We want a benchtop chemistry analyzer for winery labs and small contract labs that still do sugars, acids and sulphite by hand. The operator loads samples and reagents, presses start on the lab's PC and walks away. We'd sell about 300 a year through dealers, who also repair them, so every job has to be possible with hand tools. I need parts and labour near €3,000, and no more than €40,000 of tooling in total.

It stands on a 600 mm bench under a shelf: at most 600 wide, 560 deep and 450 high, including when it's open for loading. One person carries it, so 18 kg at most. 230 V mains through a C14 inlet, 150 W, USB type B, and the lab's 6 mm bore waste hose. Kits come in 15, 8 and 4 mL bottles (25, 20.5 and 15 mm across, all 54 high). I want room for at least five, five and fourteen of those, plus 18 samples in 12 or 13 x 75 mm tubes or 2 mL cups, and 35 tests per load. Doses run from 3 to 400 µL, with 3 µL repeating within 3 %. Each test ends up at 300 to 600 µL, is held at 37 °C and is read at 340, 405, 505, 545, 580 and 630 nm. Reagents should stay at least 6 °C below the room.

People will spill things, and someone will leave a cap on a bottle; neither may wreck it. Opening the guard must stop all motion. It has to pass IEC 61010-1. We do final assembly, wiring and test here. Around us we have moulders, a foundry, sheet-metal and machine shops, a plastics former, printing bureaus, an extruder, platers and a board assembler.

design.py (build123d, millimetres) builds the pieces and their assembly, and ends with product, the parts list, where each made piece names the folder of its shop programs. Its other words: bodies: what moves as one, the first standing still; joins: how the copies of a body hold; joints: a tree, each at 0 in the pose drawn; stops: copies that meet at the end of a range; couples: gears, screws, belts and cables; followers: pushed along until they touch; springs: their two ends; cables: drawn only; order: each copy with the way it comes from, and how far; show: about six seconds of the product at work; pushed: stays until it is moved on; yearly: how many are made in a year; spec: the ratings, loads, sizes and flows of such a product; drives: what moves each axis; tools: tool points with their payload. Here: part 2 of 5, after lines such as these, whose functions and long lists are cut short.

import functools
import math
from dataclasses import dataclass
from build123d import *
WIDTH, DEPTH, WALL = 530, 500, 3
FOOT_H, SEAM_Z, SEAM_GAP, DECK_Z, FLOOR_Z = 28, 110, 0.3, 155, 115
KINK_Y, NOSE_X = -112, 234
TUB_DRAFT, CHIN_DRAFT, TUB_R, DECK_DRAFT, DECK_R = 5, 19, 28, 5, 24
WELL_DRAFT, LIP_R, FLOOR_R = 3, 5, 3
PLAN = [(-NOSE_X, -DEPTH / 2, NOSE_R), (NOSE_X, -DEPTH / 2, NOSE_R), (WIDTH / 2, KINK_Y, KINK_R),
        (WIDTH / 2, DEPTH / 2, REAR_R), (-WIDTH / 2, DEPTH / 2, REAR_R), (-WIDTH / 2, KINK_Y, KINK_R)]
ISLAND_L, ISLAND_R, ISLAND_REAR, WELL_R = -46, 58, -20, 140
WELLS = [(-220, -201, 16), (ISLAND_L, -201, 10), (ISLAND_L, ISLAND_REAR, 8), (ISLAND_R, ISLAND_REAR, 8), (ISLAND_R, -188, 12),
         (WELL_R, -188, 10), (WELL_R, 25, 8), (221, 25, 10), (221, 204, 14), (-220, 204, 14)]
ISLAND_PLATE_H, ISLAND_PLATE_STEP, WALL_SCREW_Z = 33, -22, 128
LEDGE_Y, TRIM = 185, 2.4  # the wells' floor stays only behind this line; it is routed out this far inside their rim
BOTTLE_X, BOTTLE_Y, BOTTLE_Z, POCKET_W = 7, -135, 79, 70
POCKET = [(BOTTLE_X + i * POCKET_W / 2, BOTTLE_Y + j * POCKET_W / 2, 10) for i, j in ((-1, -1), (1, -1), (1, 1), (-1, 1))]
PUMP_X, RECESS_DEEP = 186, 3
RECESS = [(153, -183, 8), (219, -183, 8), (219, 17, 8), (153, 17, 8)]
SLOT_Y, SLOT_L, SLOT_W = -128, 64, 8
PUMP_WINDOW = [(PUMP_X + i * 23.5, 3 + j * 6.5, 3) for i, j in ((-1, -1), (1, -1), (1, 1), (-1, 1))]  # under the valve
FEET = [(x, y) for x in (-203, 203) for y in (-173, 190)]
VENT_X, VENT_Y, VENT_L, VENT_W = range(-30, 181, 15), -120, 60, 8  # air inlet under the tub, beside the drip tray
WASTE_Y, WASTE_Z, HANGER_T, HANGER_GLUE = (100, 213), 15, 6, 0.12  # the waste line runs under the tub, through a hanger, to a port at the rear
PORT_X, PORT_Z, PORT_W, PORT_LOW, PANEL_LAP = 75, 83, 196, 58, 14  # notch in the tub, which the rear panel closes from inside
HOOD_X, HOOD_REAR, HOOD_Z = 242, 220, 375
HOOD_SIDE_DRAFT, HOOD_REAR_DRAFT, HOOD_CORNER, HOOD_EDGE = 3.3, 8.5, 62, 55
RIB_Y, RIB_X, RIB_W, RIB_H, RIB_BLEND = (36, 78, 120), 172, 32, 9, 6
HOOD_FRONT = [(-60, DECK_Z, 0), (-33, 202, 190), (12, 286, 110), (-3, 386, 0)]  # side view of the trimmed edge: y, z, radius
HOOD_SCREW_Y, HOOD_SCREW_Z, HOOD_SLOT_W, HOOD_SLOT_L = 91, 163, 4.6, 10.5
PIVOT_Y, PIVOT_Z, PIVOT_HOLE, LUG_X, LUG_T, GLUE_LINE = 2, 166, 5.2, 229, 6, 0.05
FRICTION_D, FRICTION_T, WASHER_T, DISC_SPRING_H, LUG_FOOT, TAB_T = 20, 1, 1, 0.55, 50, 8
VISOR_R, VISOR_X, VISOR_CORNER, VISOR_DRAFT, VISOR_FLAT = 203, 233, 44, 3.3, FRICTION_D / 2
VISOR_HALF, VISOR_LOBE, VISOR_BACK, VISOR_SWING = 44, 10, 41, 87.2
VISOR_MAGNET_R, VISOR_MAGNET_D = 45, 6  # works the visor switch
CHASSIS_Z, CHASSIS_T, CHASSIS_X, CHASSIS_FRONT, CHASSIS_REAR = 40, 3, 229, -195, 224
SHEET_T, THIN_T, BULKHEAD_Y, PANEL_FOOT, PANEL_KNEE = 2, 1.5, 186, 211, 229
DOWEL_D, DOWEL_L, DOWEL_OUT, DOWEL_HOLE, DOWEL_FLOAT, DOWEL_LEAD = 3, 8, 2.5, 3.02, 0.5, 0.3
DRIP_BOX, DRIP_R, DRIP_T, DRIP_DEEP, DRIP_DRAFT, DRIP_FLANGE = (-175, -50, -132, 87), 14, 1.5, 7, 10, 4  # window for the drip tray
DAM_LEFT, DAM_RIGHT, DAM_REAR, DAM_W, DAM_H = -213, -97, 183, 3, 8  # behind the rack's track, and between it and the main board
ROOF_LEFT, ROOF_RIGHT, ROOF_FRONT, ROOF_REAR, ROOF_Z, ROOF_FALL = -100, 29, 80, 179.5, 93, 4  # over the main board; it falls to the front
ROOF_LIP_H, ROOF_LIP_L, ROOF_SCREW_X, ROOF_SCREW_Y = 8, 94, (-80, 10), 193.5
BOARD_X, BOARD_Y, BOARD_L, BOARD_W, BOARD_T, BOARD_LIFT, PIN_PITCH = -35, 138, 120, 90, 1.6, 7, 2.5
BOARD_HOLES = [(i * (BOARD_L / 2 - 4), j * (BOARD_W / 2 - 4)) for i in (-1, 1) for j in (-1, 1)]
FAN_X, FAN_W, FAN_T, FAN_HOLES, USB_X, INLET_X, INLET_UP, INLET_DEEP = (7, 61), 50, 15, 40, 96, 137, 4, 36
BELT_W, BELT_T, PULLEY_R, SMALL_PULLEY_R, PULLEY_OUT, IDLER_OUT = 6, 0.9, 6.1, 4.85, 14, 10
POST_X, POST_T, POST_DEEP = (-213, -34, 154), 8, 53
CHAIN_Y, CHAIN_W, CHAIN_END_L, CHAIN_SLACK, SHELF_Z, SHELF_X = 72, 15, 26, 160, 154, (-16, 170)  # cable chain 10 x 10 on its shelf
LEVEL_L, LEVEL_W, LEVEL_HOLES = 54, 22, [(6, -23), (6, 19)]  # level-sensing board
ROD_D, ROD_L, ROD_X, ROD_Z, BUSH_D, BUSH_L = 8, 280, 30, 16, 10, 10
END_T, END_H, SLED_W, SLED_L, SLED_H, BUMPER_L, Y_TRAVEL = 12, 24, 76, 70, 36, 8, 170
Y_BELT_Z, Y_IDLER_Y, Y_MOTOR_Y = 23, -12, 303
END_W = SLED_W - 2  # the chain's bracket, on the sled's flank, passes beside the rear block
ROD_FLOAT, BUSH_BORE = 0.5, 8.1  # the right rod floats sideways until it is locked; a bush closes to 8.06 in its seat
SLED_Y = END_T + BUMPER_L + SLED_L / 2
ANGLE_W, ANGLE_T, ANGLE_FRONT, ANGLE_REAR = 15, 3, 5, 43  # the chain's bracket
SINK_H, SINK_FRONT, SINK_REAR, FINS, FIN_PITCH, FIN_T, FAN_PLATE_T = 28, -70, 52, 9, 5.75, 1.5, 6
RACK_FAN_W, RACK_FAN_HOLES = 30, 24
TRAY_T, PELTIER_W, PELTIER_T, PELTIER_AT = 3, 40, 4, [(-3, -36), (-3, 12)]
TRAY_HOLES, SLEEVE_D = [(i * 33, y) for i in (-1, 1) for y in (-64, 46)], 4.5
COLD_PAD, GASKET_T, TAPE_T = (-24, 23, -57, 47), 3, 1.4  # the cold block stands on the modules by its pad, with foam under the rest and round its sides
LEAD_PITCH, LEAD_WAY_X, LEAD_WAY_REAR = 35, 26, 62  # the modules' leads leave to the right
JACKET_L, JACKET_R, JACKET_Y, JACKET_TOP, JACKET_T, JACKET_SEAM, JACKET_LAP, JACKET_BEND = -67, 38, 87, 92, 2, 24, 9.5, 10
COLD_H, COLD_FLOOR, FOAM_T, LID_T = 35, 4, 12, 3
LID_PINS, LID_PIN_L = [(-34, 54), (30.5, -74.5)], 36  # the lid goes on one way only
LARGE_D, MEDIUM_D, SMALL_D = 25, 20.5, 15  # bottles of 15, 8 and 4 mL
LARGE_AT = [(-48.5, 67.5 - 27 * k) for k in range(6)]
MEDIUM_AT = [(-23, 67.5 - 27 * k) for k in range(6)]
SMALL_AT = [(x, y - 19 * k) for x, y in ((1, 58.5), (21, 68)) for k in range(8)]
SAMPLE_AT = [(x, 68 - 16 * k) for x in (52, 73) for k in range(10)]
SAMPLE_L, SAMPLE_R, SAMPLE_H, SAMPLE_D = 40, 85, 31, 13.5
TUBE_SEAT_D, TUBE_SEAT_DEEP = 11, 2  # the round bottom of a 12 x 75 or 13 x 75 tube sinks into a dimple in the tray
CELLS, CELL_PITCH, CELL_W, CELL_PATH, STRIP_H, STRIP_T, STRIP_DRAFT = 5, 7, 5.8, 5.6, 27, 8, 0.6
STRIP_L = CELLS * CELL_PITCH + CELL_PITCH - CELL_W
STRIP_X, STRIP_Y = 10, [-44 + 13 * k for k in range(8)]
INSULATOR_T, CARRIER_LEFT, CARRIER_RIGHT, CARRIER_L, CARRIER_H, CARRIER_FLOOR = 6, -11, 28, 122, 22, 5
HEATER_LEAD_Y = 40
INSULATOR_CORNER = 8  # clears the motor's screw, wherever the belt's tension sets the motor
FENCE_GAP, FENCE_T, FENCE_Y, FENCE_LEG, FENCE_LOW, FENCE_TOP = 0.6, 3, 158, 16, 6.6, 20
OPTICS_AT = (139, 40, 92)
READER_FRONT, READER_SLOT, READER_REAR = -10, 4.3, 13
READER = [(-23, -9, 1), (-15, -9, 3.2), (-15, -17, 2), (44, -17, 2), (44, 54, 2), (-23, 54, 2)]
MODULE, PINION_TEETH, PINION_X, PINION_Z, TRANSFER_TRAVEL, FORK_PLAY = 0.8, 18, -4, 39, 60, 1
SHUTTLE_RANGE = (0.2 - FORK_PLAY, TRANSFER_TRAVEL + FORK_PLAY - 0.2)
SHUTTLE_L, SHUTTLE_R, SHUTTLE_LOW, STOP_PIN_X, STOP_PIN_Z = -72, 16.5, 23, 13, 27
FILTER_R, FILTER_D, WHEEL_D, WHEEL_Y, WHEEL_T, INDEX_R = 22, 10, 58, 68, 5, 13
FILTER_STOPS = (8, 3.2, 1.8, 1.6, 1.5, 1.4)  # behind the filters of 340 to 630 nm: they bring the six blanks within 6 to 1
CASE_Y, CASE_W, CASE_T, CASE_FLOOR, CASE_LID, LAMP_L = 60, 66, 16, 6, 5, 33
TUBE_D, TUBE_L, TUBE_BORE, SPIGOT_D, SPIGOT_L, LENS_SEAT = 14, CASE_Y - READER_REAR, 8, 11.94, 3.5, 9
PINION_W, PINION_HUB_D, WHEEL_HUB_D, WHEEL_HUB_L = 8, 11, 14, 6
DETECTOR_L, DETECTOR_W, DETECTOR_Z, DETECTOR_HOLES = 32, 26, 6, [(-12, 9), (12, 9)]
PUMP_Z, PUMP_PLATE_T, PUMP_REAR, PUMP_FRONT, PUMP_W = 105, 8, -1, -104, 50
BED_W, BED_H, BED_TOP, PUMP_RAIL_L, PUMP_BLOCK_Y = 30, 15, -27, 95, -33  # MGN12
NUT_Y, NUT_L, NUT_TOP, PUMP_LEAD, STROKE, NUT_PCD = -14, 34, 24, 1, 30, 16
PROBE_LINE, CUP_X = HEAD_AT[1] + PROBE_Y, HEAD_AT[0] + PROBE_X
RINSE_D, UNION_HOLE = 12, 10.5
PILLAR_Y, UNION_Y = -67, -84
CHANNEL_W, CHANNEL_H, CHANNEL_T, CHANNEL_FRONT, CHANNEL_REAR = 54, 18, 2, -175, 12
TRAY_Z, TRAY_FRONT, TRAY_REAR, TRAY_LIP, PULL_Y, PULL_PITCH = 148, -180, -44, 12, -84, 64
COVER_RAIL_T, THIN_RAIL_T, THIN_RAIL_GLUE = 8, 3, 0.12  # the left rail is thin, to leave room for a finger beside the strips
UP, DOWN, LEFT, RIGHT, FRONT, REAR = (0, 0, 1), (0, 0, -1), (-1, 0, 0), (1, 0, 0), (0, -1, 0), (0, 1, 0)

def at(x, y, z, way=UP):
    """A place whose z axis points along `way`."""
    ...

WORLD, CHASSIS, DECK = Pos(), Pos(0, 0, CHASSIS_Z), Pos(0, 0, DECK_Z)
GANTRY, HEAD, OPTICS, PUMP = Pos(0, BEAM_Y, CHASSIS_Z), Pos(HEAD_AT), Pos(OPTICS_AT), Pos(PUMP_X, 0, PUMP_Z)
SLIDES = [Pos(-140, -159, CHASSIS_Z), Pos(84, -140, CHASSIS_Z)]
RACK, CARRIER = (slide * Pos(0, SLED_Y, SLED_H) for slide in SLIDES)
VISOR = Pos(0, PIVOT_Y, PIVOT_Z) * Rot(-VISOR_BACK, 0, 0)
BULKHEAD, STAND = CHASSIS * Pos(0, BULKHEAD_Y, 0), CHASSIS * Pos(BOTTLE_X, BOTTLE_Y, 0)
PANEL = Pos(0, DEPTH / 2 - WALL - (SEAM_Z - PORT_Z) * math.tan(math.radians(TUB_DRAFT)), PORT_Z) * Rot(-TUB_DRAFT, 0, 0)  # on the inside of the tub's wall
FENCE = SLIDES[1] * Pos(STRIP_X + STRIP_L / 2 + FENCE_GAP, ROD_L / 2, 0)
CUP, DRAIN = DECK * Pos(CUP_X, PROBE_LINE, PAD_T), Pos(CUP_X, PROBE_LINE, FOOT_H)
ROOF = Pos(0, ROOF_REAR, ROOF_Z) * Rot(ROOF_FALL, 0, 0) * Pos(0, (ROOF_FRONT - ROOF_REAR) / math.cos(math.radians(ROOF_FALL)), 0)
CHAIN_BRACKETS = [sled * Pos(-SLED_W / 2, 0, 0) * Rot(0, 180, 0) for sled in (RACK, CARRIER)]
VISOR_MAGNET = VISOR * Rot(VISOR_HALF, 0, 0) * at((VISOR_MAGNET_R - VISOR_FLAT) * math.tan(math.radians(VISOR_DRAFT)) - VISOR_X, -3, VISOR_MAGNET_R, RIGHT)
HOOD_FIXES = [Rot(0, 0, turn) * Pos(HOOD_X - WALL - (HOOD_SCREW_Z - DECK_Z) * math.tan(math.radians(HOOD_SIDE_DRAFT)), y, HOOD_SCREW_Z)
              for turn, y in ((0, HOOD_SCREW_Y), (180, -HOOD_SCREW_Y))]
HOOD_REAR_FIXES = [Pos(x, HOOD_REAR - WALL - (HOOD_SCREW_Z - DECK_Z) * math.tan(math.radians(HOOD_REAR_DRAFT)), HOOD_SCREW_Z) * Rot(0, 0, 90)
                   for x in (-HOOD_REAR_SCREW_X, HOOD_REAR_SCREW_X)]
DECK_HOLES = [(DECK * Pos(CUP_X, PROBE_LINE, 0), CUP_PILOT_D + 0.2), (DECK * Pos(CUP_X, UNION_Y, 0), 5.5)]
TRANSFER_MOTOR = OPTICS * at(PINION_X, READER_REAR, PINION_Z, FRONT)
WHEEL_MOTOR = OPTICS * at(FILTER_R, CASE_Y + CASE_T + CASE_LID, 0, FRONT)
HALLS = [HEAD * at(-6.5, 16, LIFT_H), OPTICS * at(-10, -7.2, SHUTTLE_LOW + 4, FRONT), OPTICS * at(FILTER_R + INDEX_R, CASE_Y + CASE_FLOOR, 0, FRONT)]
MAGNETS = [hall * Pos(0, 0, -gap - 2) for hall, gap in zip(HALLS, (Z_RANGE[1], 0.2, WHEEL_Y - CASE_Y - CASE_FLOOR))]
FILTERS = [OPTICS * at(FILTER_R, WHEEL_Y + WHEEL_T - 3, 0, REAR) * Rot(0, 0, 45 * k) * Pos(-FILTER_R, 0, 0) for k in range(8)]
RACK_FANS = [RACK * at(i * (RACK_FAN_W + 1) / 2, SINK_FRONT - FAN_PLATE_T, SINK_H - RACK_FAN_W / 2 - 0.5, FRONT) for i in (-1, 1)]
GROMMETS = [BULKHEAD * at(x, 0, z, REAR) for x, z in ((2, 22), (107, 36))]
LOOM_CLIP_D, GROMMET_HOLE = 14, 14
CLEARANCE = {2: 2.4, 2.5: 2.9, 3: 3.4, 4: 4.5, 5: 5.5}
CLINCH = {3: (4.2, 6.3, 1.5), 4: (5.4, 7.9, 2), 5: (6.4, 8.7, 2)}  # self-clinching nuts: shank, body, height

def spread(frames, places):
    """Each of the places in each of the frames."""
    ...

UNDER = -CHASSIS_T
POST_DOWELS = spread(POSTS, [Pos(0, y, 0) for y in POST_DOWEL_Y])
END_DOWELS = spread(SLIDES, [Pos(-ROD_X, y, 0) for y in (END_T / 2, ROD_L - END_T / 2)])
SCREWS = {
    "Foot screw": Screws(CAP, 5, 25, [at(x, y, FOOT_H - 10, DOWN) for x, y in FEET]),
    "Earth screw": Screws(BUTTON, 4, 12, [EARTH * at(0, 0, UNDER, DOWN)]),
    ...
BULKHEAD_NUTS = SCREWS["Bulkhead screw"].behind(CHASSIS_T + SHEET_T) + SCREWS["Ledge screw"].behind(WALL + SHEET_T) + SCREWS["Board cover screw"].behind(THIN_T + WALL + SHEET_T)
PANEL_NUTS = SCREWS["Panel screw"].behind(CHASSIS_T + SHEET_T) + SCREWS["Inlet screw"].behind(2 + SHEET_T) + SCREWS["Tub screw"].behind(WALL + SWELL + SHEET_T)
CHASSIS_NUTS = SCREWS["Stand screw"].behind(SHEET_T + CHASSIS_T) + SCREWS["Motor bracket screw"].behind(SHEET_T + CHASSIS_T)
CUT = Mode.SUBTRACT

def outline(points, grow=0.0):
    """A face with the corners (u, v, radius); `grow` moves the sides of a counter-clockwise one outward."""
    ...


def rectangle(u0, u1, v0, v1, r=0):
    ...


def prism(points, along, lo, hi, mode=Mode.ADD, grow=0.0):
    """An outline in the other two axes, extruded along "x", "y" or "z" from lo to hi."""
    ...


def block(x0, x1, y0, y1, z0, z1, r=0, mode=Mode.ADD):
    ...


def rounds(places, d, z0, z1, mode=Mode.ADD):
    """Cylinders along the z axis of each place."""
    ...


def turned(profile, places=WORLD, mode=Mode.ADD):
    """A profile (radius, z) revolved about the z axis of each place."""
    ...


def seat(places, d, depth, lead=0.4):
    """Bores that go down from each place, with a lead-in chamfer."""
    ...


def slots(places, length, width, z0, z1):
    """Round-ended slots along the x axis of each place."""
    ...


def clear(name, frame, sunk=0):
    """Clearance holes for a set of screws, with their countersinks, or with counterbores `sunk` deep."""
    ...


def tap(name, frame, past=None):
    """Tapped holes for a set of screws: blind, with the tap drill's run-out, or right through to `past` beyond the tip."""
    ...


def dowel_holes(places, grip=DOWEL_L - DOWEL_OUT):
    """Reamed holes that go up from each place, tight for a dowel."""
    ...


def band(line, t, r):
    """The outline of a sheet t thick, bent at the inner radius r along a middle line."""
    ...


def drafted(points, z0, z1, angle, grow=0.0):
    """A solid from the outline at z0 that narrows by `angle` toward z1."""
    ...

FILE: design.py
def at_height(part, z):
    return part.edges().filter_by(lambda e: abs(e.bounding_box().min.Z - z) + abs(e.bounding_box().max.Z - z) < 0.01)


def inside(frame, places):
    return spread(frame.inverse(), places)


def grid(points, z):
    return [Pos(x, y, z) for x, y in points]


def tan(degrees):
    return math.tan(math.radians(degrees))


# ---------------------------------------------------------------- shells
@functools.cache
def tub_body(inset, past=0):
    """The tub as a solid, `inset` under its outer face and `past` beyond the seam."""
    def section(z):
        chin = (SEAM_Z - z) * (tan(CHIN_DRAFT) - tan(TUB_DRAFT)) + inset * (1 / math.cos(math.radians(CHIN_DRAFT)) - 1)
        nose = [(x + chin * (math.copysign(WIDTH / 2, x) - x) / (KINK_Y - y), y + chin, r) for x, y, r in PLAN[:2]]
        return Pos(0, 0, z) * outline(nose + PLAN[2:], (z - SEAM_Z) * tan(TUB_DRAFT) - inset)

    with BuildPart() as body:
        loft([section(SEAM_Z - SEAM_GAP + past), section(FOOT_H + inset)], ruled=True)
        fillet(at_height(body, FOOT_H + inset), TUB_R - inset)
    return body.part


def make_tub():
    with BuildPart() as tub:
        add(tub_body(0))
        add(tub_body(WALL, 10), mode=CUT)
        clear("Foot screw", WORLD)
        clear("Tub screw", WORLD)
        rounds(DRAIN, UNION_HOLE, -1, WALL + 1, CUT)
        slots([Pos(x, VENT_Y, FOOT_H) * Rot(0, 0, 90) for x in VENT_X], VENT_L, VENT_W, -1, WALL + 1)
        block(PORT_X - PORT_W / 2, PORT_X + PORT_W / 2, DEPTH / 2 - 14, DEPTH / 2 + 1, PORT_LOW, SEAM_Z, mode=CUT)
    return tub.part


@functools.cache
def deck_body(inset, past=0):
    """The deck as a solid with its wells, `inset` under its outer face and `past` beyond the seam."""
    top = DECK_Z - inset
    with BuildPart() as body:
        add(drafted(PLAN, SEAM_Z - past, top, DECK_DRAFT, past * tan(DECK_DRAFT) - inset))
        fillet(at_height(body, top), DECK_R - inset)
        add([drafted(well, DECK_Z + 2, FLOOR_Z - inset, WELL_DRAFT, inset + 2 * tan(WELL_DRAFT)) for well in (WELLS, POCKET)], mode=CUT)
        fillet([e for e in body.edges(Select.NEW) if e.bounding_box().min.Z > top - 4], LIP_R - inset)
        fillet(at_height(body, FLOOR_Z - inset), FLOOR_R + inset)
        add(drafted(RECESS, top, top - RECESS_DEEP, 55, inset * 0.3), mode=CUT)
    return body.part


DECK_OPENINGS = [[*WELLS[:-2], *((x, LEDGE_Y, r) for x, _, r in WELLS[-2:])], POCKET]


def make_deck():
    with BuildPart() as deck:
        add(deck_body(0))
        add(deck_body(WALL, 10), mode=CUT)
        for opening in DECK_OPENINGS:
            prism(opening, "z", SEAM_Z, FLOOR_Z + 10, CUT, -TRIM)
        slots(DECK * Pos(PUMP_X, SLOT_Y, 0) * Rot(0, 0, 90), SLOT_L, SLOT_W, -10, 1)
        prism(PUMP_WINDOW, "z", DECK_Z - 10, DECK_Z, CUT)
        for name in "Ledge screw", "Board cover screw", "Island screw", "Wall screw":
            clear(name, WORLD)
        for place, d in DECK_HOLES:
            rounds(place, d, -5, 1, CUT)
    return deck.part


@functools.cache
def hood_body(inset, past=0):
    """The hood as a closed solid with its ribs, `inset` under its outer face and `past` below the deck."""
    low, top = DECK_Z - past, HOOD_Z - inset
    side = [(HOOD_X - inset - (z - DECK_Z) * tan(HOOD_SIDE_DRAFT), z) for z in (low, top)]
    rear = [(HOOD_REAR - inset - (z - DECK_Z) * tan(HOOD_REAR_DRAFT), z) for z in (low, top)]
    rib_r = (RIB_W ** 2 / 4 + RIB_H ** 2) / (2 * RIB_H)
    run, r = RIB_X - RIB_W / 2, rib_r - inset
    with BuildPart() as body:
        prism([*side, *((-x, z) for x, z in side[::-1])], "y", -100, HOOD_REAR + 10)
        prism([(-92, low), *rear, (-72, top)], "x", -WIDTH / 2, WIDTH / 2, Mode.INTERSECT)
        fillet([e for e in body.edges() if e.center().Y > 100 and low + 1 < e.center().Z < top - 1], HOOD_CORNER - inset)
        fillet([e for e in at_height(body, top) if e.center().Y > -20], HOOD_EDGE - inset)
        turned([(0, -run - r), (r, -run - r, r), (r, run + r, r), (0, run + r)], [at(0, y, HOOD_Z + RIB_H - rib_r, RIGHT) * Rot(0, 0, -90) for y in RIB_Y])
        fillet([e for e in at_height(body, top) if abs(e.center().X) < RIB_X + 1 and min(abs(e.center().Y - y) for y in RIB_Y) < RIB_W / 2 + 1], RIB_BLEND + inset)
    return body.part


HOOD_EDGE_LINE = [(DEPTH / 2, DECK_Z), (DEPTH / 2, HOOD_FRONT[-1][1]), *HOOD_FRONT[::-1]]


def make_hood():
    with BuildPart() as hood:
        add(hood_body(0))
        add(hood_body(WALL, 10), mode=CUT)
        prism(HOOD_EDGE_LINE, "x", -WIDTH / 2, WIDTH / 2, Mode.INTERSECT)
        block(-WIDTH / 2, WIDTH / 2, HOOD_SCREW_Y - HOOD_SLOT_W / 2, HOOD_SCREW_Y + HOOD_SLOT_W / 2, DECK_Z, DECK_Z + HOOD_SLOT_L, mode=CUT)
        clear("Hood rear screw", WORLD)
    return hood.part


@functools.cache
def visor_body(inset):
    """The drum that the visor is cut from, `inset` under its outer face."""
    x, r = VISOR_X - inset, VISOR_R - inset
    half = [(0, x), (VISOR_FLAT, x), (r, x - (r - VISOR_FLAT) * tan(VISOR_DRAFT), VISOR_CORNER - inset)]
    with BuildPart() as body:
        turned([*half, *((p[0], -p[1], *p[2:]) for p in half[::-1])], at(0, 0, 0, RIGHT) * Rot(0, 0, -90))
    return body.part


VISOR_APEX = -VISOR_LOBE / math.sin(math.radians(VISOR_HALF))
VISOR_EDGE = [(-220 * tan(VISOR_HALF), VISOR_APEX + 220, 0), (0, VISOR_APEX, VISOR_LOBE), (220 * tan(VISOR_HALF), VISOR_APEX + 220, 0)]


def make_visor():
    with BuildPart() as visor:
        add(visor_body(0))
        add(visor_body(WALL), mode=CUT)
        prism(VISOR_EDGE, "x", -WIDTH / 2, WIDTH / 2, Mode.INTERSECT)
        rounds(at(0, 0, 0, RIGHT), PIVOT_HOLE, -WIDTH / 2, WIDTH / 2, CUT)
        rounds(inside(VISOR, [VISOR_MAGNET]), VISOR_MAGNET_D + 0.1, -1, WALL + 1, CUT)
        clear("Handle screw", VISOR)
    return visor.part


def make_visor_lug():
    """Glued on the deck."""
    low, r = DECK_Z + GLUE_LINE - PIVOT_Z, FRICTION_D / 2
    half = [(LUG_FOOT / 2, low), (LUG_FOOT / 2, low + 5, 2), (r, low + 5, 3), (r, r, r - 1)]
    with BuildPart() as lug:
        prism([*half, *((-p[0], *p[1:]) for p in half[::-1])], "z", -LUG_T, 0)
        rounds(WORLD, 5.1, -LUG_T, 0, CUT)
    return lug.part


def make_seam_tab():
    """Glued inside the deck; its tongue keeps the deck's rim over the tub's"""
    with BuildPart() as tab:
        prism([(-10, -8, 1), (-4, -8, 1), (-0.6, 0), (0, 0), (-18 * tan(DECK_DRAFT), 18), (-10, 18, 1)], "y", -TAB_T / 2, TAB_T / 2)
    return tab.part


def cover_rail(t):
    """Glued on the wall of the cuvettes' well; its lip keeps the cover off the probe's line"""
    front, lip = TRAY_FRONT + 10, TRAY_REAR + 0.5
    with BuildPart() as rail:
        prism([(front, -10, 1), (lip + 5, -10, 1), (lip + 5, 3, 1), (lip, 3), (lip, 0), (front, 0, 1)], "z", 0, t)
    return rail.part


def make_cover_rail():
    return cover_rail(COVER_RAIL_T)


def make_thin_rail():
    return cover_rail(THIN_RAIL_T)


def make_island_plate():
    """Glued on the island's rear wall, which it stiffens; behind the cups it stays under the lip."""
    low = -LIP_R - 1
    with BuildPart() as plate:
        prism([(ISLAND_L - 1.5, -ISLAND_PLATE_H, 1), (ISLAND_R + 1.5, -ISLAND_PLATE_H, 1), (ISLAND_R, low, 1), (ISLAND_PLATE_STEP, low, 1),
               (ISLAND_PLATE_STEP, 0, 1), (ISLAND_L, 0, LIP_R)], "y", 0, WALL)
    return plate.part


def hood_block(draft, screw, frame):
    """Glued on the deck, inside the hood"""
    low, high, lean = DECK_Z + GLUE_LINE - HOOD_SCREW_Z, 7, tan(draft)
    prism([(-9, low), (-low * lean, low), (-high * lean, high, 1), (-9, high, 1)], "y", -6, 6)
    tap(screw, frame, past=4)


def make_hood_block():
    with BuildPart() as piece:
        hood_block(HOOD_SIDE_DRAFT, "Hood screw", HOOD_FIXES[0])
    return piece.part


def make_hood_rear_block():
    with BuildPart() as piece:
        hood_block(HOOD_REAR_DRAFT, "Hood rear screw", HOOD_REAR_FIXES[0])
    return piece.part


def make_foot_pad():
    """Glued in the tub; the chassis stands on it"""
    with BuildPart() as pad:
        rounds(WORLD, 22, 0, CHASSIS_Z - CHASSIS_T - FOOT_H - WALL)
        rounds(WORLD, CLEARANCE[5], 0, 10, CUT)
    return pad.part


def make_drain_hanger():
    """Glued under the tub: one carries the waste hose, the other its port"""
    top = WASTE_Z - FOOT_H + HANGER_GLUE
    with BuildPart() as hanger:
        prism([(-20, top), (20, top), (9, 11, 6), (-9, 11, 6)], "z", -HANGER_T, 0)
        rounds(WORLD, UNION_HOLE, -HANGER_T, 0, CUT)
    return hanger.part


# ---------------------------------------------------------------- chassis and rear bay
def panel_line():
    """The rear panel's foot lies on the chassis, its knee clears the tub's round, and its face lies on the tub's wall."""
    foot = [(PANEL.inverse() * Pos(0, y, CHASSIS_Z + SHEET_T / 2)).position for y in (PANEL_FOOT, PANEL_KNEE)]
    rise = (-SHEET_T / 2 - foot[1].Y) * tan(45 + TUB_DRAFT)
    return [*((p.Y, p.Z) for p in foot), (-SHEET_T / 2, foot[1].Z + rise), (-SHEET_T / 2, SEAM_Z - PORT_Z - 0.4)]


# Middle lines of the bent sheets: line, axis of the bends, thickness, inner radius
BENT = {
    "chassis": ([(1.5 - CHASSIS_X, 16), (1.5 - CHASSIS_X, -1.5), (CHASSIS_X - 1.5, -1.5), (CHASSIS_X - 1.5, 16)], "y", CHASSIS_T, 4),
    "bulkhead": ([(20, 1), (1, 1), (1, FLOOR_Z - WALL - CHASSIS_Z - 1), (20, FLOOR_Z - WALL - CHASSIS_Z - 1)], "x", SHEET_T, 2),
    "rear_panel": (panel_line(), "x", SHEET_T, 2),
    "board_cover": ([tuple(ROOF.position)[1:], (ROOF_REAR, ROOF_Z), (ROOF_REAR, FLOOR_Z + THIN_T / 2), (ROOF_SCREW_Y + 5, FLOOR_Z + THIN_T / 2)], "x", THIN_T, 2),
    "chain_shelf": ([(POST_DEEP + THIN_T / 2, SHELF_Z - 16), (POST_DEEP + THIN_T / 2, SHELF_Z - THIN_T / 2), (CHAIN_Y + 12, SHELF_Z - THIN_T / 2), (CHAIN_Y + 12, SHELF_Z + 10)], "x", THIN_T, 2),
    "fence": ([(FENCE_T / 2, SLED_H + FENCE_TOP), (FENCE_T / 2, FENCE_T / 2), (21, FENCE_T / 2)], "y", FENCE_T, 4),
    "bottle_stand": ([(-55, 1), (-35, 1), (-35, BOTTLE_Z - CHASSIS_Z - 1), (30, BOTTLE_Z - CHASSIS_Z - 1)], "x", SHEET_T, 2),
    "motor_bracket": ([(20, 1), (1 - PULLEY_OUT, 1), (1 - PULLEY_OUT, Y_BELT_Z + 21)], "y", SHEET_T, 2),
    "spill_cover": ([(POST_T / 2 + 1, 68), (POST_T / 2 + 1, 99), (148, 99)], "y", SHEET_T, 2),
    "syringe_cover": ([(1 - CHANNEL_W / 2, 0), (1 - CHANNEL_W / 2, CHANNEL_H - 1), (CHANNEL_W / 2 - 1, CHANNEL_H - 1), (CHANNEL_W / 2 - 1, 0)], "y", CHANNEL_T, 2),
    "cuvette_cover": ([(-40, 1.5), (38.5, 1.5), (38.5, TRAY_LIP)], "y", 3, 3),
    "jacket": ([(JACKET_SEAM + JACKET_LAP, 1 - JACKET_Y), (JACKET_L + 1, 1 - JACKET_Y), (JACKET_L + 1, JACKET_Y - 1), (JACKET_SEAM + JACKET_LAP, JACKET_Y - 1)], "z", JACKET_T, JACKET_BEND),
    "jacket_wall": ([(JACKET_SEAM, -1 - JACKET_Y), (JACKET_R - 1, -1 - JACKET_Y), (JACKET_R - 1, JACKET_Y + 1), (JACKET_SEAM, JACKET_Y + 1)], "z", JACKET_T, 2),
}


def bent(name, lo, hi):
    line, along, t, r = BENT[name]
    prism(band(line, t, r), along, lo, hi)


DOWEL_SLOTS = inside(CHASSIS, POST_DOWELS[1::2])


def make_chassis():
    """An end block has one dowel, under the guiding rod; a post has one in a hole and one in a slot. No pitch has to agree."""
    r, lead = DOWEL_HOLE / 2, DOWEL_LEAD
    slot = [(r + lead, 0), (r, -lead), (r, UNDER), (-r, UNDER), (-r, -lead), (-r - lead, 0)]
    with BuildPart() as chassis:
        bent("chassis", -150, 170)
        prism([(-214, CHASSIS_FRONT, 10), (214, CHASSIS_FRONT, 10), (214, CHASSIS_REAR - 14, 8), (196, CHASSIS_REAR, 8), (-196, CHASSIS_REAR, 8), (-214, CHASSIS_REAR - 14, 8)], "z", UNDER, 0)
        for window in DRIP_BOX, (59, 109, -105, 105), (130, 200, -90, -15):
            block(*window, UNDER, 0, DRIP_R, CUT)
        rounds(grid(FEET, 0), CLINCH[5][0], UNDER, 0, CUT)
        rounds(inside(CHASSIS, CHASSIS_NUTS), CLINCH[4][0], UNDER, 0, CUT)
        rounds(inside(CHASSIS, SCREWS["Main board screw"].places), CLINCH[3][0], -20, 0, CUT)
        for name in "Earth screw", "Bulkhead screw", "Panel screw", "Pillar screw", "Post screw", "End block screw", "Idler post screw", "Pump plate screw":
            clear(name, CHASSIS)
        seat(inside(CHASSIS, END_DOWELS + POST_DOWELS[::2]) + spread(DOWEL_SLOTS, [Pos(0, y, 0) for y in (-DOWEL_FLOAT, DOWEL_FLOAT)]), DOWEL_HOLE, CHASSIS_T, lead)
        add(spread(DOWEL_SLOTS, [Solid.extrude(Plane.XZ.offset(DOWEL_FLOAT) * outline(slot), (0, 2 * DOWEL_FLOAT, 0))]), mode=CUT)
        rounds(Pos(CUP_X, PROBE_LINE, 0), 18, UNDER, 0, CUT)  # way for the drain
        for name in "Switch screw", "Fence screw", "Slide chain screw":
            tap(name, CHASSIS, past=1)
    return chassis.part


def drip_tray_body(inset):
    """The drip tray as a solid, `inset` under its outer face, with the sheet round its rim."""
    window, floor = rectangle(*DRIP_BOX, DRIP_R), inset - DRIP_DEEP
    with BuildPart() as body:
        add(drafted(window, inset, floor, DRIP_DRAFT, -1.5 - inset))
        fillet(at_height(body, floor), 4 - inset)
        prism(window, "z", inset, inset + 5, grow=15)
        fillet(at_height(body, inset).filter_by(lambda e: DRIP_BOX[0] < e.center().X < DRIP_BOX[1] and DRIP_BOX[2] < e.center().Y < DRIP_BOX[3]), 1.5 + inset)
    return body.part


def make_drip_tray():
    """Hangs in the chassis under the rack's track and the board cover's eave, sealed by its flange; it is wiped out through the well."""
    x0, x1, y0, y1 = DRIP_BOX
    with BuildPart() as tray:
        add(drip_tray_body(0))
        add(drip_tray_body(DRIP_T), mode=CUT)
        block(x0 - DRIP_FLANGE, x1 + DRIP_FLANGE, y0 - DRIP_FLANGE, y1 + DRIP_FLANGE, -DRIP_DEEP, DRIP_T, mode=Mode.INTERSECT)
    return tray.part


def make_rear_dam():
    """Glued on the chassis; it keeps spills from the mains bay and the main board, and leads them to the drip tray."""
    front, x, y = DRIP_BOX[3] + DRIP_FLANGE, DAM_RIGHT - DAM_W, DAM_REAR - DAM_W
    with BuildPart() as dam:
        prism([(DAM_LEFT, y), (x, y, 3), (x, front), (DAM_RIGHT, front), (DAM_RIGHT, DAM_REAR), (DAM_LEFT, DAM_REAR)], "z", 0, DAM_H)
    return dam.part


def make_bulkhead():
    with BuildPart() as bulkhead:
        bent("bulkhead", -196, 196)
        rounds(inside(BULKHEAD, GROMMETS), GROMMET_HOLE, 0, SHEET_T, CUT)
        slots([at(x, 0, 31, REAR) * Rot(0, 0, 90) for x in range(18, 91, 8)], 44, 5, 0, SHEET_T)
        clear("Supply screw", BULKHEAD)
        clear("Bond screw", BULKHEAD)
        rounds(inside(BULKHEAD, BULKHEAD_NUTS), CLINCH[3][0], -SHEET_T, 0, CUT)
    return bulkhead.part


def make_rear_panel():
    """Laps the tub's notch at both ends and below, and ends under the deck's rim."""
    with BuildPart() as panel:
        bent("rear_panel", PORT_X - PORT_W / 2 - PANEL_LAP, PORT_X + PORT_W / 2 + PANEL_LAP)
        prism(rectangle(INLET_X - 24, INLET_X + 24, INLET_UP - 14, INLET_UP + 14, 2), "y", -SHEET_T, 0, CUT)  # IEC 60320 C14 module
        prism(rectangle(USB_X - 6.5, USB_X + 6.5, -6.5, 6.5, 1), "y", -SHEET_T, 0, CUT)  # USB type B
        for k, length in enumerate((28, 42, 46, 48, 46, 42, 28), -3):
            slots([at(x, 0, 6 * k, REAR) for x in FAN_X], length, 4, -SHEET_T, 0)
        for name in "USB screw", "Case fan screw", "Bond screw":
            clear(name, PANEL)
        rounds(inside(PANEL, PANEL_NUTS), CLINCH[3][0], -SHEET_T, 0, CUT)
    return panel.part


def make_board_cover():
    """A roof with lips, which sheds spills forward, past the main board. Its foot is screwed on the deck's ledge, and it lifts out behind the gantry."""
    x0, x1, lip = ROOF_LEFT + THIN_T / 2, ROOF_RIGHT - THIN_T / 2, ROOF_LIP_H - THIN_T / 2
    bend = BENT["board_cover"][3]
    with BuildPart() as cover:
        bent("board_cover", ROOF_LEFT + THIN_T + bend, ROOF_RIGHT - THIN_T - bend)
        extrude(ROOF * (Plane.XZ * outline(band([(x0, lip), (x0, 0), (x1, 0), (x1, lip)], THIN_T, bend))), ROOF_LIP_L, dir=ROOF.y_axis.direction)
        add(ROOF * Solid.extrude(Pos(0, 0, -THIN_T) * outline(rectangle(POST_X[1] - 7, POST_X[1] + 10, -5, 11, 1)), (0, 0, 2 * THIN_T)), mode=CUT)  # round the middle post
        clear("Board cover screw", WORLD)
    return cover.part


def make_bottle_stand():
    with BuildPart() as stand:
        bent("bottle_stand", -26, 26)
        clear("Stand screw", STAND)
    return stand.part


def make_pillar():
    frame = CHASSIS * Pos(CUP_X, PILLAR_Y, 0)
    with BuildPart() as pillar:
        rounds(WORLD, 10, 0, DECK_Z - WALL - CHASSIS_Z)
        tap("Pillar screw", frame)
        tap("Island screw", frame)
    return pillar.part


def bare_board(length, width, holes, d):
    with BuildPart() as board:
        block(-length / 2, length / 2, -width / 2, width / 2, 0, BOARD_T)
        rounds(grid(holes, 0), d, 0, BOARD_T, CUT)
    return board.part


def make_main_board():
    return bare_board(BOARD_L, BOARD_W, BOARD_HOLES, 3.2)


def make_level_board():
    return bare_board(LEVEL_W, LEVEL_L, LEVEL_HOLES, 2.7)


def make_detector_board():
    return bare_board(DETECTOR_L, DETECTOR_W, DETECTOR_HOLES, 2.7)


# ---------------------------------------------------------------- Y slides
def make_end_block():
    """The left rod guides, over the dowel. The right one lies in a slot; it is locked last, at each end once the sled has been run there."""
    with BuildPart() as end:
        prism([(-END_W / 2, 0), (END_W / 2, 0), (END_W / 2, END_H, 2), (7, END_H), (7, 12, 4), (-7, 12, 4), (-7, END_H), (-END_W / 2, END_H, 2)], "y", 0, END_T)
        seat(at(-ROD_X, 0, ROD_Z, FRONT), ROD_D + 0.02, END_T)
        slots(at(ROD_X, 0, ROD_Z, REAR), ROD_D + 2 * ROD_FLOAT, ROD_D + 0.04, 0, END_T)
        dowel_holes(inside(SLIDES[0], END_DOWELS[:1]))
        tap("End block screw", SLIDES[0])
        tap("Rod set screw", SLIDES[0], past=2)
    return end.part


def make_sled():
    frame, belt = SLIDES[0] * Pos(0, SLED_Y, 0), Y_BELT_Z + PULLEY_R
    with BuildPart() as sled:
        block(-SLED_W / 2, SLED_W / 2, -SLED_L / 2, SLED_L / 2, 3.5, SLED_H)
        block(-21, 21, -SLED_L, SLED_L, 0, belt - 8, mode=CUT)
        block(-24, 24, -SLED_L, SLED_L, belt, SLED_H, mode=CUT)
        seat([at(x, j * SLED_L / 2, ROD_Z, (0, j, 0)) for x in (-ROD_X, ROD_X) for j in (-1, 1)], BUSH_D, SLED_L / 2)
        tap("Belt clamp screw", frame, past=3)
        for name in "Sink screw", "Flag screw", "Chain bracket screw":
            tap(name, frame)
    return sled.part


def make_chain_bracket():
    """A length of angle on the sled's left face; it carries the moving end of the cable chain."""
    with BuildPart() as bracket:
        prism([(0, 0), (ANGLE_W, 0), (ANGLE_W, ANGLE_T), (ANGLE_T, ANGLE_T), (ANGLE_T, ANGLE_W), (0, ANGLE_W)], "y", ANGLE_FRONT, ANGLE_REAR)
        clear("Chain bracket screw", CHAIN_BRACKETS[0])
        tap("Slide chain screw", CHAIN_BRACKETS[0], past=1)
    return bracket.part


def make_belt_clamp():
    with BuildPart() as clamp:
        block(-13, 13, -12, 12, 0, 3, 2)
        rounds(grid([(-7.5, 0), (7.5, 0)], 0), CLEARANCE[3], 0, 3, CUT)
    return clamp.part


def make_idler_post():
    frame = SLIDES[0] * Pos(IDLER_OUT, Y_IDLER_Y, 0)
    with BuildPart() as post:
        prism([(0, 0), (18, 0), (18, 14, 2), (10, 14, 4), (10, Y_BELT_Z + 7, 2), (0, Y_BELT_Z + 7, 2)], "y", -6, 6)
        tap("Idler post screw", frame)
        tap("Idler screw", frame, past=6)
    return post.part


def make_motor_bracket():
    """The slots in its foot set the belt's tension."""
    frame = SLIDES[0] * Pos(0, Y_MOTOR_Y, 0)
    with BuildPart() as bracket:
        bent("motor_bracket", -21, 21)
        rounds(at(-PULLEY_OUT, 0, Y_BELT_Z, RIGHT), 22.3, 0, SHEET_T, CUT)  # NEMA 17 pilot
        slots([p * Rot(0, 0, 90) for p in SCREWS["Motor bracket screw"].within(frame)[:2]], 8.5, CLEARANCE[4], -SHEET_T, 0)
        clear("Slide motor screw", frame)
    return bracket.part


def make_flag():
    with BuildPart() as flag:
        block(-5, 14.5, -3.5, 3.5, 0, 1, 1)
        rounds(WORLD, CLEARANCE[3], 0, 1, CUT)
    return flag.part


# ---------------------------------------------------------------- rack
BOTTLES = [(LARGE_AT, LARGE_D), (MEDIUM_AT, MEDIUM_D), (SMALL_AT, SMALL_D)]
TRAY_TOP, COLD_Z = SINK_H + TRAY_T, SINK_H + PELTIER_T
JACKET_OUTLINE = [(JACKET_L, -JACKET_Y, JACKET_BEND + JACKET_T), (JACKET_R, -JACKET_Y, 6), (JACKET_R, JACKET_Y, 6), (JACKET_L, JACKET_Y, JACKET_BEND + JACKET_T)]


def sink_section():
    """Two legs that stand on the sled, and fins that hang between them."""
    points = [(-SLED_W / 2, SINK_H), (-SLED_W / 2, 0), (-28, 0), (-28, SINK_H - 5)]
    for k in range(FINS):
        x = (k - FINS // 2) * FIN_PITCH
        points += [(x - FIN_T / 2, SINK_H - 5), (x - FIN_T / 2, 1), (x + FIN_T / 2, 1), (x + FIN_T / 2, SINK_H - 5)]
    return points + [(28, SINK_H - 5), (28, 0), (SLED_W / 2, 0), (SLED_W / 2, SINK_H)]


def make_heat_sink():
    with BuildPart() as sink:
        prism(sink_section(), "y", SINK_FRONT, SINK_REAR)
        clear("Sink screw", RACK)
        for name in "Tray screw", "Cold block screw", "Fan plate screw":
            tap(name, RACK)
    return sink.part


def make_fan_plate():
    with BuildPart() as plate:
        prism(rectangle(-SLED_W / 2 - 1, SLED_W / 2 + 1, -3, SINK_H, 2), "y", SINK_FRONT - FAN_PLATE_T, SINK_FRONT)
        rounds(inside(RACK, RACK_FANS), RACK_FAN_W - 3, -FAN_PLATE_T, 0, CUT)
        clear("Fan plate screw", RACK)
        tap("Rack fan screw", RACK, past=2)
    return plate.part

def make_rack_tray():
    """Parts the cold side from the warm, and is the floor of the sample seats. Its screws bear on steel sleeves"""
    with BuildPart() as tray:
        prism([JACKET_OUTLINE[0], (SAMPLE_R, -JACKET_Y, 6), (SAMPLE_R, JACKET_Y, 6), JACKET_OUTLINE[3]], "z", SINK_H, TRAY_TOP)
        half = PELTIER_W / 2 + 0.3
        for x, y in PELTIER_AT:
            block(x - half, x + half, y - half, y + half, SINK_H, TRAY_TOP, 0.5, CUT)
        block(x + half - 2, LEAD_WAY_X, PELTIER_AT[0][1] - half, LEAD_WAY_REAR, SINK_H, TRAY_TOP, 2, CUT)  # way for the leads
        rounds(grid(SAMPLE_AT, TRAY_TOP), TUBE_SEAT_D, -TUBE_SEAT_DEEP, 0, CUT)
        rounds(grid(TRAY_HOLES, SINK_H), SLEEVE_D + 0.1, 0, TRAY_T, CUT)
        for name in "Cold block screw", "Sample row screw":
            clear(name, RACK)
    return tray.part


def make_cold_block():
    top = COLD_Z + COLD_H
    with BuildPart() as cold:
        prism(JACKET_OUTLINE, "z", TRAY_TOP + GASKET_T, top, grow=-JACKET_T - 1.5)
        block(*COLD_PAD, COLD_Z, TRAY_TOP + GASKET_T, 1)
        for places, d in BOTTLES:
            seat(grid(places, top), d + 0.5, COLD_H - COLD_FLOOR)
        dowel_holes([at(x, y, top, DOWN) for x, y in LID_PINS], LID_PIN_L - JACKET_TOP - LID_T + top)
        clear("Cold block screw", RACK)
        tap("Jacket screw", RACK)
    return cold.part


def make_foam_gasket():
    """Closed-cell foam between tray and cold block, which keeps room air from the block's underside"""
    with BuildPart() as gasket:
        prism(JACKET_OUTLINE, "z", TRAY_TOP, TRAY_TOP + GASKET_T, grow=-JACKET_T - 0.3)
        prism(rectangle(*COLD_PAD, 1), "z", TRAY_TOP, TRAY_TOP + GASKET_T, CUT, 0.3)
        rounds(grid(TRAY_HOLES, TRAY_TOP), 6.5, 0, GASKET_T, CUT)
        clear("Cold block screw", RACK)
    return gasket.part


def make_foam_insert():
    """Stays on the block; the bottles pass through it, and their necks stand 11 above it"""
    low = COLD_Z + COLD_H
    with BuildPart() as foam:
        prism(JACKET_OUTLINE, "z", low, low + FOAM_T, grow=-JACKET_T - 0.3)
        for places, d in BOTTLES:
            rounds(grid(places, low), d + 0.5, 0, FOAM_T, CUT)
        rounds(SCREWS["Cold block screw"].within(RACK) + grid(LID_PINS, low), 7, 0, FOAM_T, CUT)
        rounds(grid([(JACKET_SEAM + 5, j * (JACKET_Y - JACKET_T)) for j in (-1, 1)], low), 18, 0, FOAM_T, CUT)
    return foam.part


def make_jacket():
    with BuildPart() as jacket:
        bent("jacket", TRAY_TOP, JACKET_TOP)
        clear("Jacket screw", RACK)
        clear("Lap screw", RACK)
    return jacket.part


def make_jacket_wall():
    with BuildPart() as wall:
        bent("jacket_wall", TRAY_TOP, JACKET_TOP)
        clear("Lap screw", RACK)
    return wall.part


def make_rack_lid():
    """Lies on the jacket's rim."""
    with BuildPart() as lid:
        prism(JACKET_OUTLINE, "z", JACKET_TOP, JACKET_TOP + LID_T)
        for places, d in (LARGE_AT, 11), (MEDIUM_AT, 10), (SMALL_AT, 8), (LID_PINS, DOWEL_D + 0.5):
            rounds(grid(places, JACKET_TOP), d, 0, LID_T, CUT)
    return lid.part


def make_sample_row():
    """Cemented on the tray, so that each seat holds what is spilt in it."""
    top = TRAY_TOP + SAMPLE_H
    with BuildPart() as row:
        block(SAMPLE_L, SAMPLE_R, -JACKET_Y + 1, JACKET_Y - 1, TRAY_TOP, top, 6)
        seat(grid(SAMPLE_AT, top), SAMPLE_D, SAMPLE_H)
        tap("Sample row screw", RACK)
    return row.part


# ---------------------------------------------------------------- cuvette carrier
def make_insulator():
    x0, x1, y = CARRIER_LEFT, CARRIER_RIGHT, CARRIER_L / 2
    with BuildPart() as plate:
        prism([(x0, -y, INSULATOR_CORNER), (x1, -y, 2), (x1, -26, 4), (SLED_W / 2, -26, 2), (SLED_W / 2, 26, 2), (x1, 26, 4), (x1, y, 2), (x0, y, INSULATOR_CORNER),
               (x0, 26, 5), (-SLED_W / 2, 26, 2), (-SLED_W / 2, -26, 2), (x0, -26, 5)], "z", 0, INSULATOR_T)
        block(STRIP_X - 15, STRIP_X + 15, -48, 48, INSULATOR_T - 3, INSULATOR_T, 4, CUT)
        block(x0, STRIP_X, HEATER_LEAD_Y - 4, HEATER_LEAD_Y + 4, INSULATOR_T - 3, INSULATOR_T, mode=CUT)
        clear("Insulator screw", CARRIER)
        tap("Carrier screw", CARRIER, past=1)
    return plate.part


def make_carrier():
    """The strips stand between its left wall and the fence; the slots are open to the right, where a strip slides out"""
    wall, floor, half = STRIP_X - STRIP_L / 2 + 0.05, INSULATOR_T + CARRIER_FLOOR, STRIP_T / 2 + 0.15
    with BuildPart() as carrier:
        block(CARRIER_LEFT, CARRIER_RIGHT, -CARRIER_L / 2, CARRIER_L / 2, INSULATOR_T, INSULATOR_T + CARRIER_H, 2)
        for y in STRIP_Y:
            block(wall, CARRIER_RIGHT + 1, y - half, y + half, floor, 40, mode=CUT)
        block(wall, wall + 7, STRIP_Y[0] - half - 4, STRIP_Y[-1] + half + 4, floor, 40, 3.3, CUT)  # run-out for the cutter
        clear("Carrier screw", CARRIER, sunk=13)
    return carrier.part


def make_fence():
    """Bridges the carrier's track and keeps every strip in its slot, nearer home than the fork's play; its one gate is at the reader"""
    gate, sill = OPTICS_AT[1] - FENCE.position.Y, SLED_H + INSULATOR_T + CARRIER_FLOOR - 0.3
    with BuildPart() as fence:
        bent("fence", -FENCE_Y, FENCE_Y)
        prism(rectangle(FENCE_LEG - FENCE_Y, FENCE_Y - FENCE_LEG, -10, SLED_H + FENCE_LOW, 2), "x", -1, 30, CUT)
        prism(rectangle(gate - READER_SLOT - 0.5, gate + READER_SLOT + 0.5, sill, sill + 20, 0.5), "x", -1, 30, CUT)
        clear("Fence screw", FENCE)
    return fence.part


def strip_body():
    x = STRIP_L / 2
    with BuildPart() as body:
        add(drafted(rectangle(-x, x, -STRIP_T / 2, STRIP_T / 2, 1.8), STRIP_H, 0, STRIP_DRAFT))
        prism([(1.1 - x, 0), (x - 1.1, 0), (x + 1, 2.1), (x + 1, STRIP_H), (-x - 1, STRIP_H), (-x - 1, 2.1)], "y", -STRIP_T, STRIP_T, Mode.INTERSECT)
    return body.part


def make_cuvette_strip():
    """Of a grade that passes 340 nm; its bevelled, round-cornered ends lead it past the fence and into the reader"""
    cell = drafted(rectangle(-CELL_W / 2, CELL_W / 2, -CELL_PATH / 2, CELL_PATH / 2, 0.6), STRIP_H, 1.2, STRIP_DRAFT)
    cell = cell.fillet(0.3, at_height(cell, 1.2))
    with BuildPart() as strip:
        add(strip_body())
        with GridLocations(CELL_PITCH, 0, CELLS, 1):
            add(cell, mode=CUT)
    return strip.part


PITCH_R = MODULE * PINION_TEETH / 2
RACK_LINE, TOOTH_PITCH, BACKLASH = PINION_Z - PITCH_R, math.pi * MODULE, 0.06
GAPS = [PINION_X + TOOTH_PITCH * k for k in range(-26, 4)]


def make_reader_front():
    """The strip's slot is blind: only the shuttle's bar passes out on the right, and fills its opening."""
    top, bar = RACK_LINE + MODULE + 0.4, SHUTTLE_LOW + 0.6
    with BuildPart() as front:
        prism(READER, "y", READER_FRONT, READER_SLOT)
        prism([(-30, -5), (40, -5, 3), (40, bar), (50, bar), (50, top), (-30, top)], "y", -READER_SLOT, READER_SLOT, CUT)
        block(-30, 50, -7.2, 0, SHUTTLE_LOW + 0.95, SHUTTLE_LOW + 7.05, mode=CUT)
        rounds(at(PINION_X, 0, PINION_Z, REAR), 18, -READER_SLOT, READER_SLOT, CUT)
        rounds(at(0, READER_FRONT, 0, REAR), 3.2, 0, 6, CUT)
        seat(at(0, READER_FRONT, 0, FRONT), 5.6, 4.2)
        rounds(inside(OPTICS, HALLS[1:2]), 5.05, -1, 5, CUT)
        clear("Reader screw", OPTICS, sunk=7)
        clear("Reader joint screw", OPTICS, sunk=5)
        tap("Detector screw", OPTICS, past=2)
    return front.part


def make_reader_back():
    with BuildPart() as back:
        prism(READER, "y", READER_SLOT, READER_REAR)
        seat(at(PINION_X, READER_REAR, PINION_Z, REAR), 22.1, 10)  # NEMA 11 pilot
        seat(at(0, READER_REAR, 0, REAR), 12, 4)
        rounds(at(0, 0, 0, REAR), 2.6, 0, READER_REAR, CUT)
        seat(at(STOP_PIN_X, READER_SLOT, STOP_PIN_Z, FRONT), 2.98, 10)
        clear("Transfer motor screw", OPTICS, sunk=4)
        clear("Reader screw", OPTICS)
        tap("Reader joint screw", OPTICS, past=4)
    return back.part


def make_shuttle_blank():
    """A fork that takes a strip by its ends; a tongue guides it, and a pin in its back ends its travel."""
    home, top, tip = CARRIER.position.X + STRIP_X - OPTICS_AT[0], RACK_LINE + MODULE, 13.5
    a, b = home - STRIP_L / 2 - FORK_PLAY, home + STRIP_L / 2 + FORK_PLAY
    with BuildPart() as shuttle:
        prism([(SHUTTLE_L, tip, 1), (a, tip, 1), (a, SHUTTLE_LOW + 0.9, 1.6), (b, SHUTTLE_LOW + 0.9, 1.6), (b, tip, 1), (b + 4, tip, 1), (b + 4, SHUTTLE_LOW + 0.9, 1.6),
               (SHUTTLE_R, SHUTTLE_LOW + 0.9), (SHUTTLE_R, top), (SHUTTLE_L, top)], "y", -4.2, 4.2)
        block(SHUTTLE_L, SHUTTLE_R, -7, -4.2, SHUTTLE_LOW + 1, SHUTTLE_LOW + 7)
        slots(at(STOP_PIN_X - TRANSFER_TRAVEL / 2, 4.2, STOP_PIN_Z, REAR), SHUTTLE_RANGE[1] - SHUTTLE_RANGE[0] + 3.2, 3.2, -3, 0)
        rounds(inside(OPTICS, MAGNETS[1:2]), 3, -7, 2, CUT)
    return shuttle.part


def make_shuttle():
    root, tip, half = RACK_LINE - 1.25 * MODULE, RACK_LINE + 2 * MODULE, TOOTH_PITCH / 4 + BACKLASH / 2
    gap = [(side * (half + (z - RACK_LINE) * tan(20)), z) for side, z in ((-1, root), (1, root), (1, tip), (-1, tip))]
    with BuildPart() as shuttle:
        add(make_shuttle_blank())
        add([Solid.extrude(Plane.XZ * Pos(x, 0, -5) * outline(gap), (0, -10, 0)) for x in GAPS], mode=CUT)
    return shuttle.part


def make_pinion():
    base, tip, root = PITCH_R * math.cos(math.radians(20)), PITCH_R + MODULE, PITCH_R - 1.25 * MODULE
    involute = lambda r: math.tan(a := math.acos(base / r)) - a
    half = lambda r: (TOOTH_PITCH / 4 - BACKLASH / 2) / PITCH_R + involute(PITCH_R) - involute(max(r, base))
    point = lambda r, side: (r * math.cos(half(r)), side * r * math.sin(half(r)))
    with BuildPart() as pinion:
        with BuildSketch(Plane.XY.offset(9)):
            with BuildLine():
                for side in (-1, 1):
                    Line(point(root - 0.2, side), point(base, side))
                    ThreePointArc(point(base, side), point(PITCH_R + 0.1, side), point(tip, side))
                Line(point(tip, -1), point(tip, 1))
                Line(point(root - 0.2, -1), point(root - 0.2, 1))
            tooth = make_face(mode=Mode.PRIVATE)
            with PolarLocations(0, PINION_TEETH, start_angle=-90):
                add(tooth)
            Circle(root)
        extrude(amount=PINION_W)
        rounds(WORLD, PINION_HUB_D, 2.2, 9)
        rounds(WORLD, 5.02, 0, 20, CUT)
        tap("Pinion screw", TRANSFER_MOTOR, past=1)
    return pinion.part


def make_light_tube():
    spigot = [(SPIGOT_D / 2 - 0.4, -SPIGOT_L), (SPIGOT_D / 2, 0.4 - SPIGOT_L), (SPIGOT_D / 2, 0), (TUBE_D / 2, 0)]
    with BuildPart() as tube:
        turned([(TUBE_BORE / 2, -SPIGOT_L), *spigot, *((r, TUBE_L - z) for r, z in spigot[::-1]), (TUBE_BORE / 2, TUBE_L + SPIGOT_L)])
        rounds(WORLD, LENS_SEAT, TUBE_L - 1, TUBE_L + SPIGOT_L, CUT)
    return tube.part


CASE = rectangle(FILTER_R - CASE_W / 2, FILTER_R + CASE_W / 2, -CASE_W / 2, CASE_W / 2, 5)


def make_wheel_case():
    with BuildPart() as case:
        prism(CASE, "y", CASE_Y, CASE_Y + CASE_T)
        seat(at(FILTER_R, CASE_Y + CASE_T, 0, REAR), WHEEL_D + 2, CASE_T - CASE_FLOOR)
        rounds(at(FILTER_R, CASE_Y, 0, REAR), WHEEL_HUB_D + 2, 1.4, CASE_T, CUT)
        seat(at(0, CASE_Y, 0, FRONT), 12, 4)
        rounds(at(0, CASE_Y, 0, REAR), 8, 0, CASE_T, CUT)
        rounds(inside(OPTICS, HALLS[2:]), 5.05, 0, CASE_FLOOR, CUT)
        clear("Wheel case screw", OPTICS)
        tap("Wheel lid screw", OPTICS)
    return case.part


def make_wheel_lid():
    low = CASE_Y + CASE_T
    with BuildPart() as lid:
        prism(CASE, "y", low, low + CASE_LID)
        seat(at(FILTER_R, low + CASE_LID, 0, REAR), 22.1, CASE_LID)  # NEMA 11 pilot
        seat(at(0, low + CASE_LID, 0, REAR), 9, 3.5)
        rounds(at(0, low, 0, REAR), 7, 0, CASE_LID, CUT)
        clear("Wheel motor screw", OPTICS, sunk=3)
        clear("Lamp house screw", OPTICS)
        clear("Wheel lid screw", OPTICS)
    return lid.part


def make_filter_wheel():
    """The two spare seats are blind: on them the dark reading is taken, which is subtracted from every other."""
    low = CASE_Y + CASE_T + CASE_LID - WHEEL_Y - WHEEL_T
    with BuildPart() as wheel:
        rounds(WORLD, WHEEL_D, low, low + WHEEL_T)
        rounds(WORLD, WHEEL_HUB_D, low, low + WHEEL_T + WHEEL_HUB_L)
        rounds(WORLD, 5.02, 0, 30, CUT)
        rounds(inside(WHEEL_MOTOR, FILTERS), FILTER_D + 0.1, 0, 3, CUT)
        for place, d in zip(inside(WHEEL_MOTOR, FILTERS), FILTER_STOPS):
            rounds(place, d, -WHEEL_T, 0, CUT)
        rounds(inside(WHEEL_MOTOR, MAGNETS[2:]), 3.05, 0, 2, CUT)
        tap("Wheel screw", WHEEL_MOTOR, past=1)
    return wheel.part


def make_lamp_house():
    low = CASE_Y + CASE_T + CASE_LID
    with BuildPart() as house:
        prism(rectangle(-11, 7.7, -15.5, 15.5, 2), "y", low, low + LAMP_L)
        seat(at(0, low + LAMP_L, 0, REAR), 13.1, LAMP_L)
        tap("Lamp house screw", OPTICS)
        tap("Lamp screw", OPTICS, past=2)
    return house.part


# ---------------------------------------------------------------- syringe pump
PUMP_FOOT = CHASSIS_Z - PUMP_Z
PUMP_STOPS = [PUMP * Pos(10, y, BED_TOP) for y in (PUMP_BLOCK_Y + 26.5, PUMP_BLOCK_Y - STROKE - 26.5)]


def buffer_holes(places):
    turned([(0, 0), (1.5, 0), (1.5, -6), (1.25, -6), (1.25, -7), (0, -7)], places, CUT)
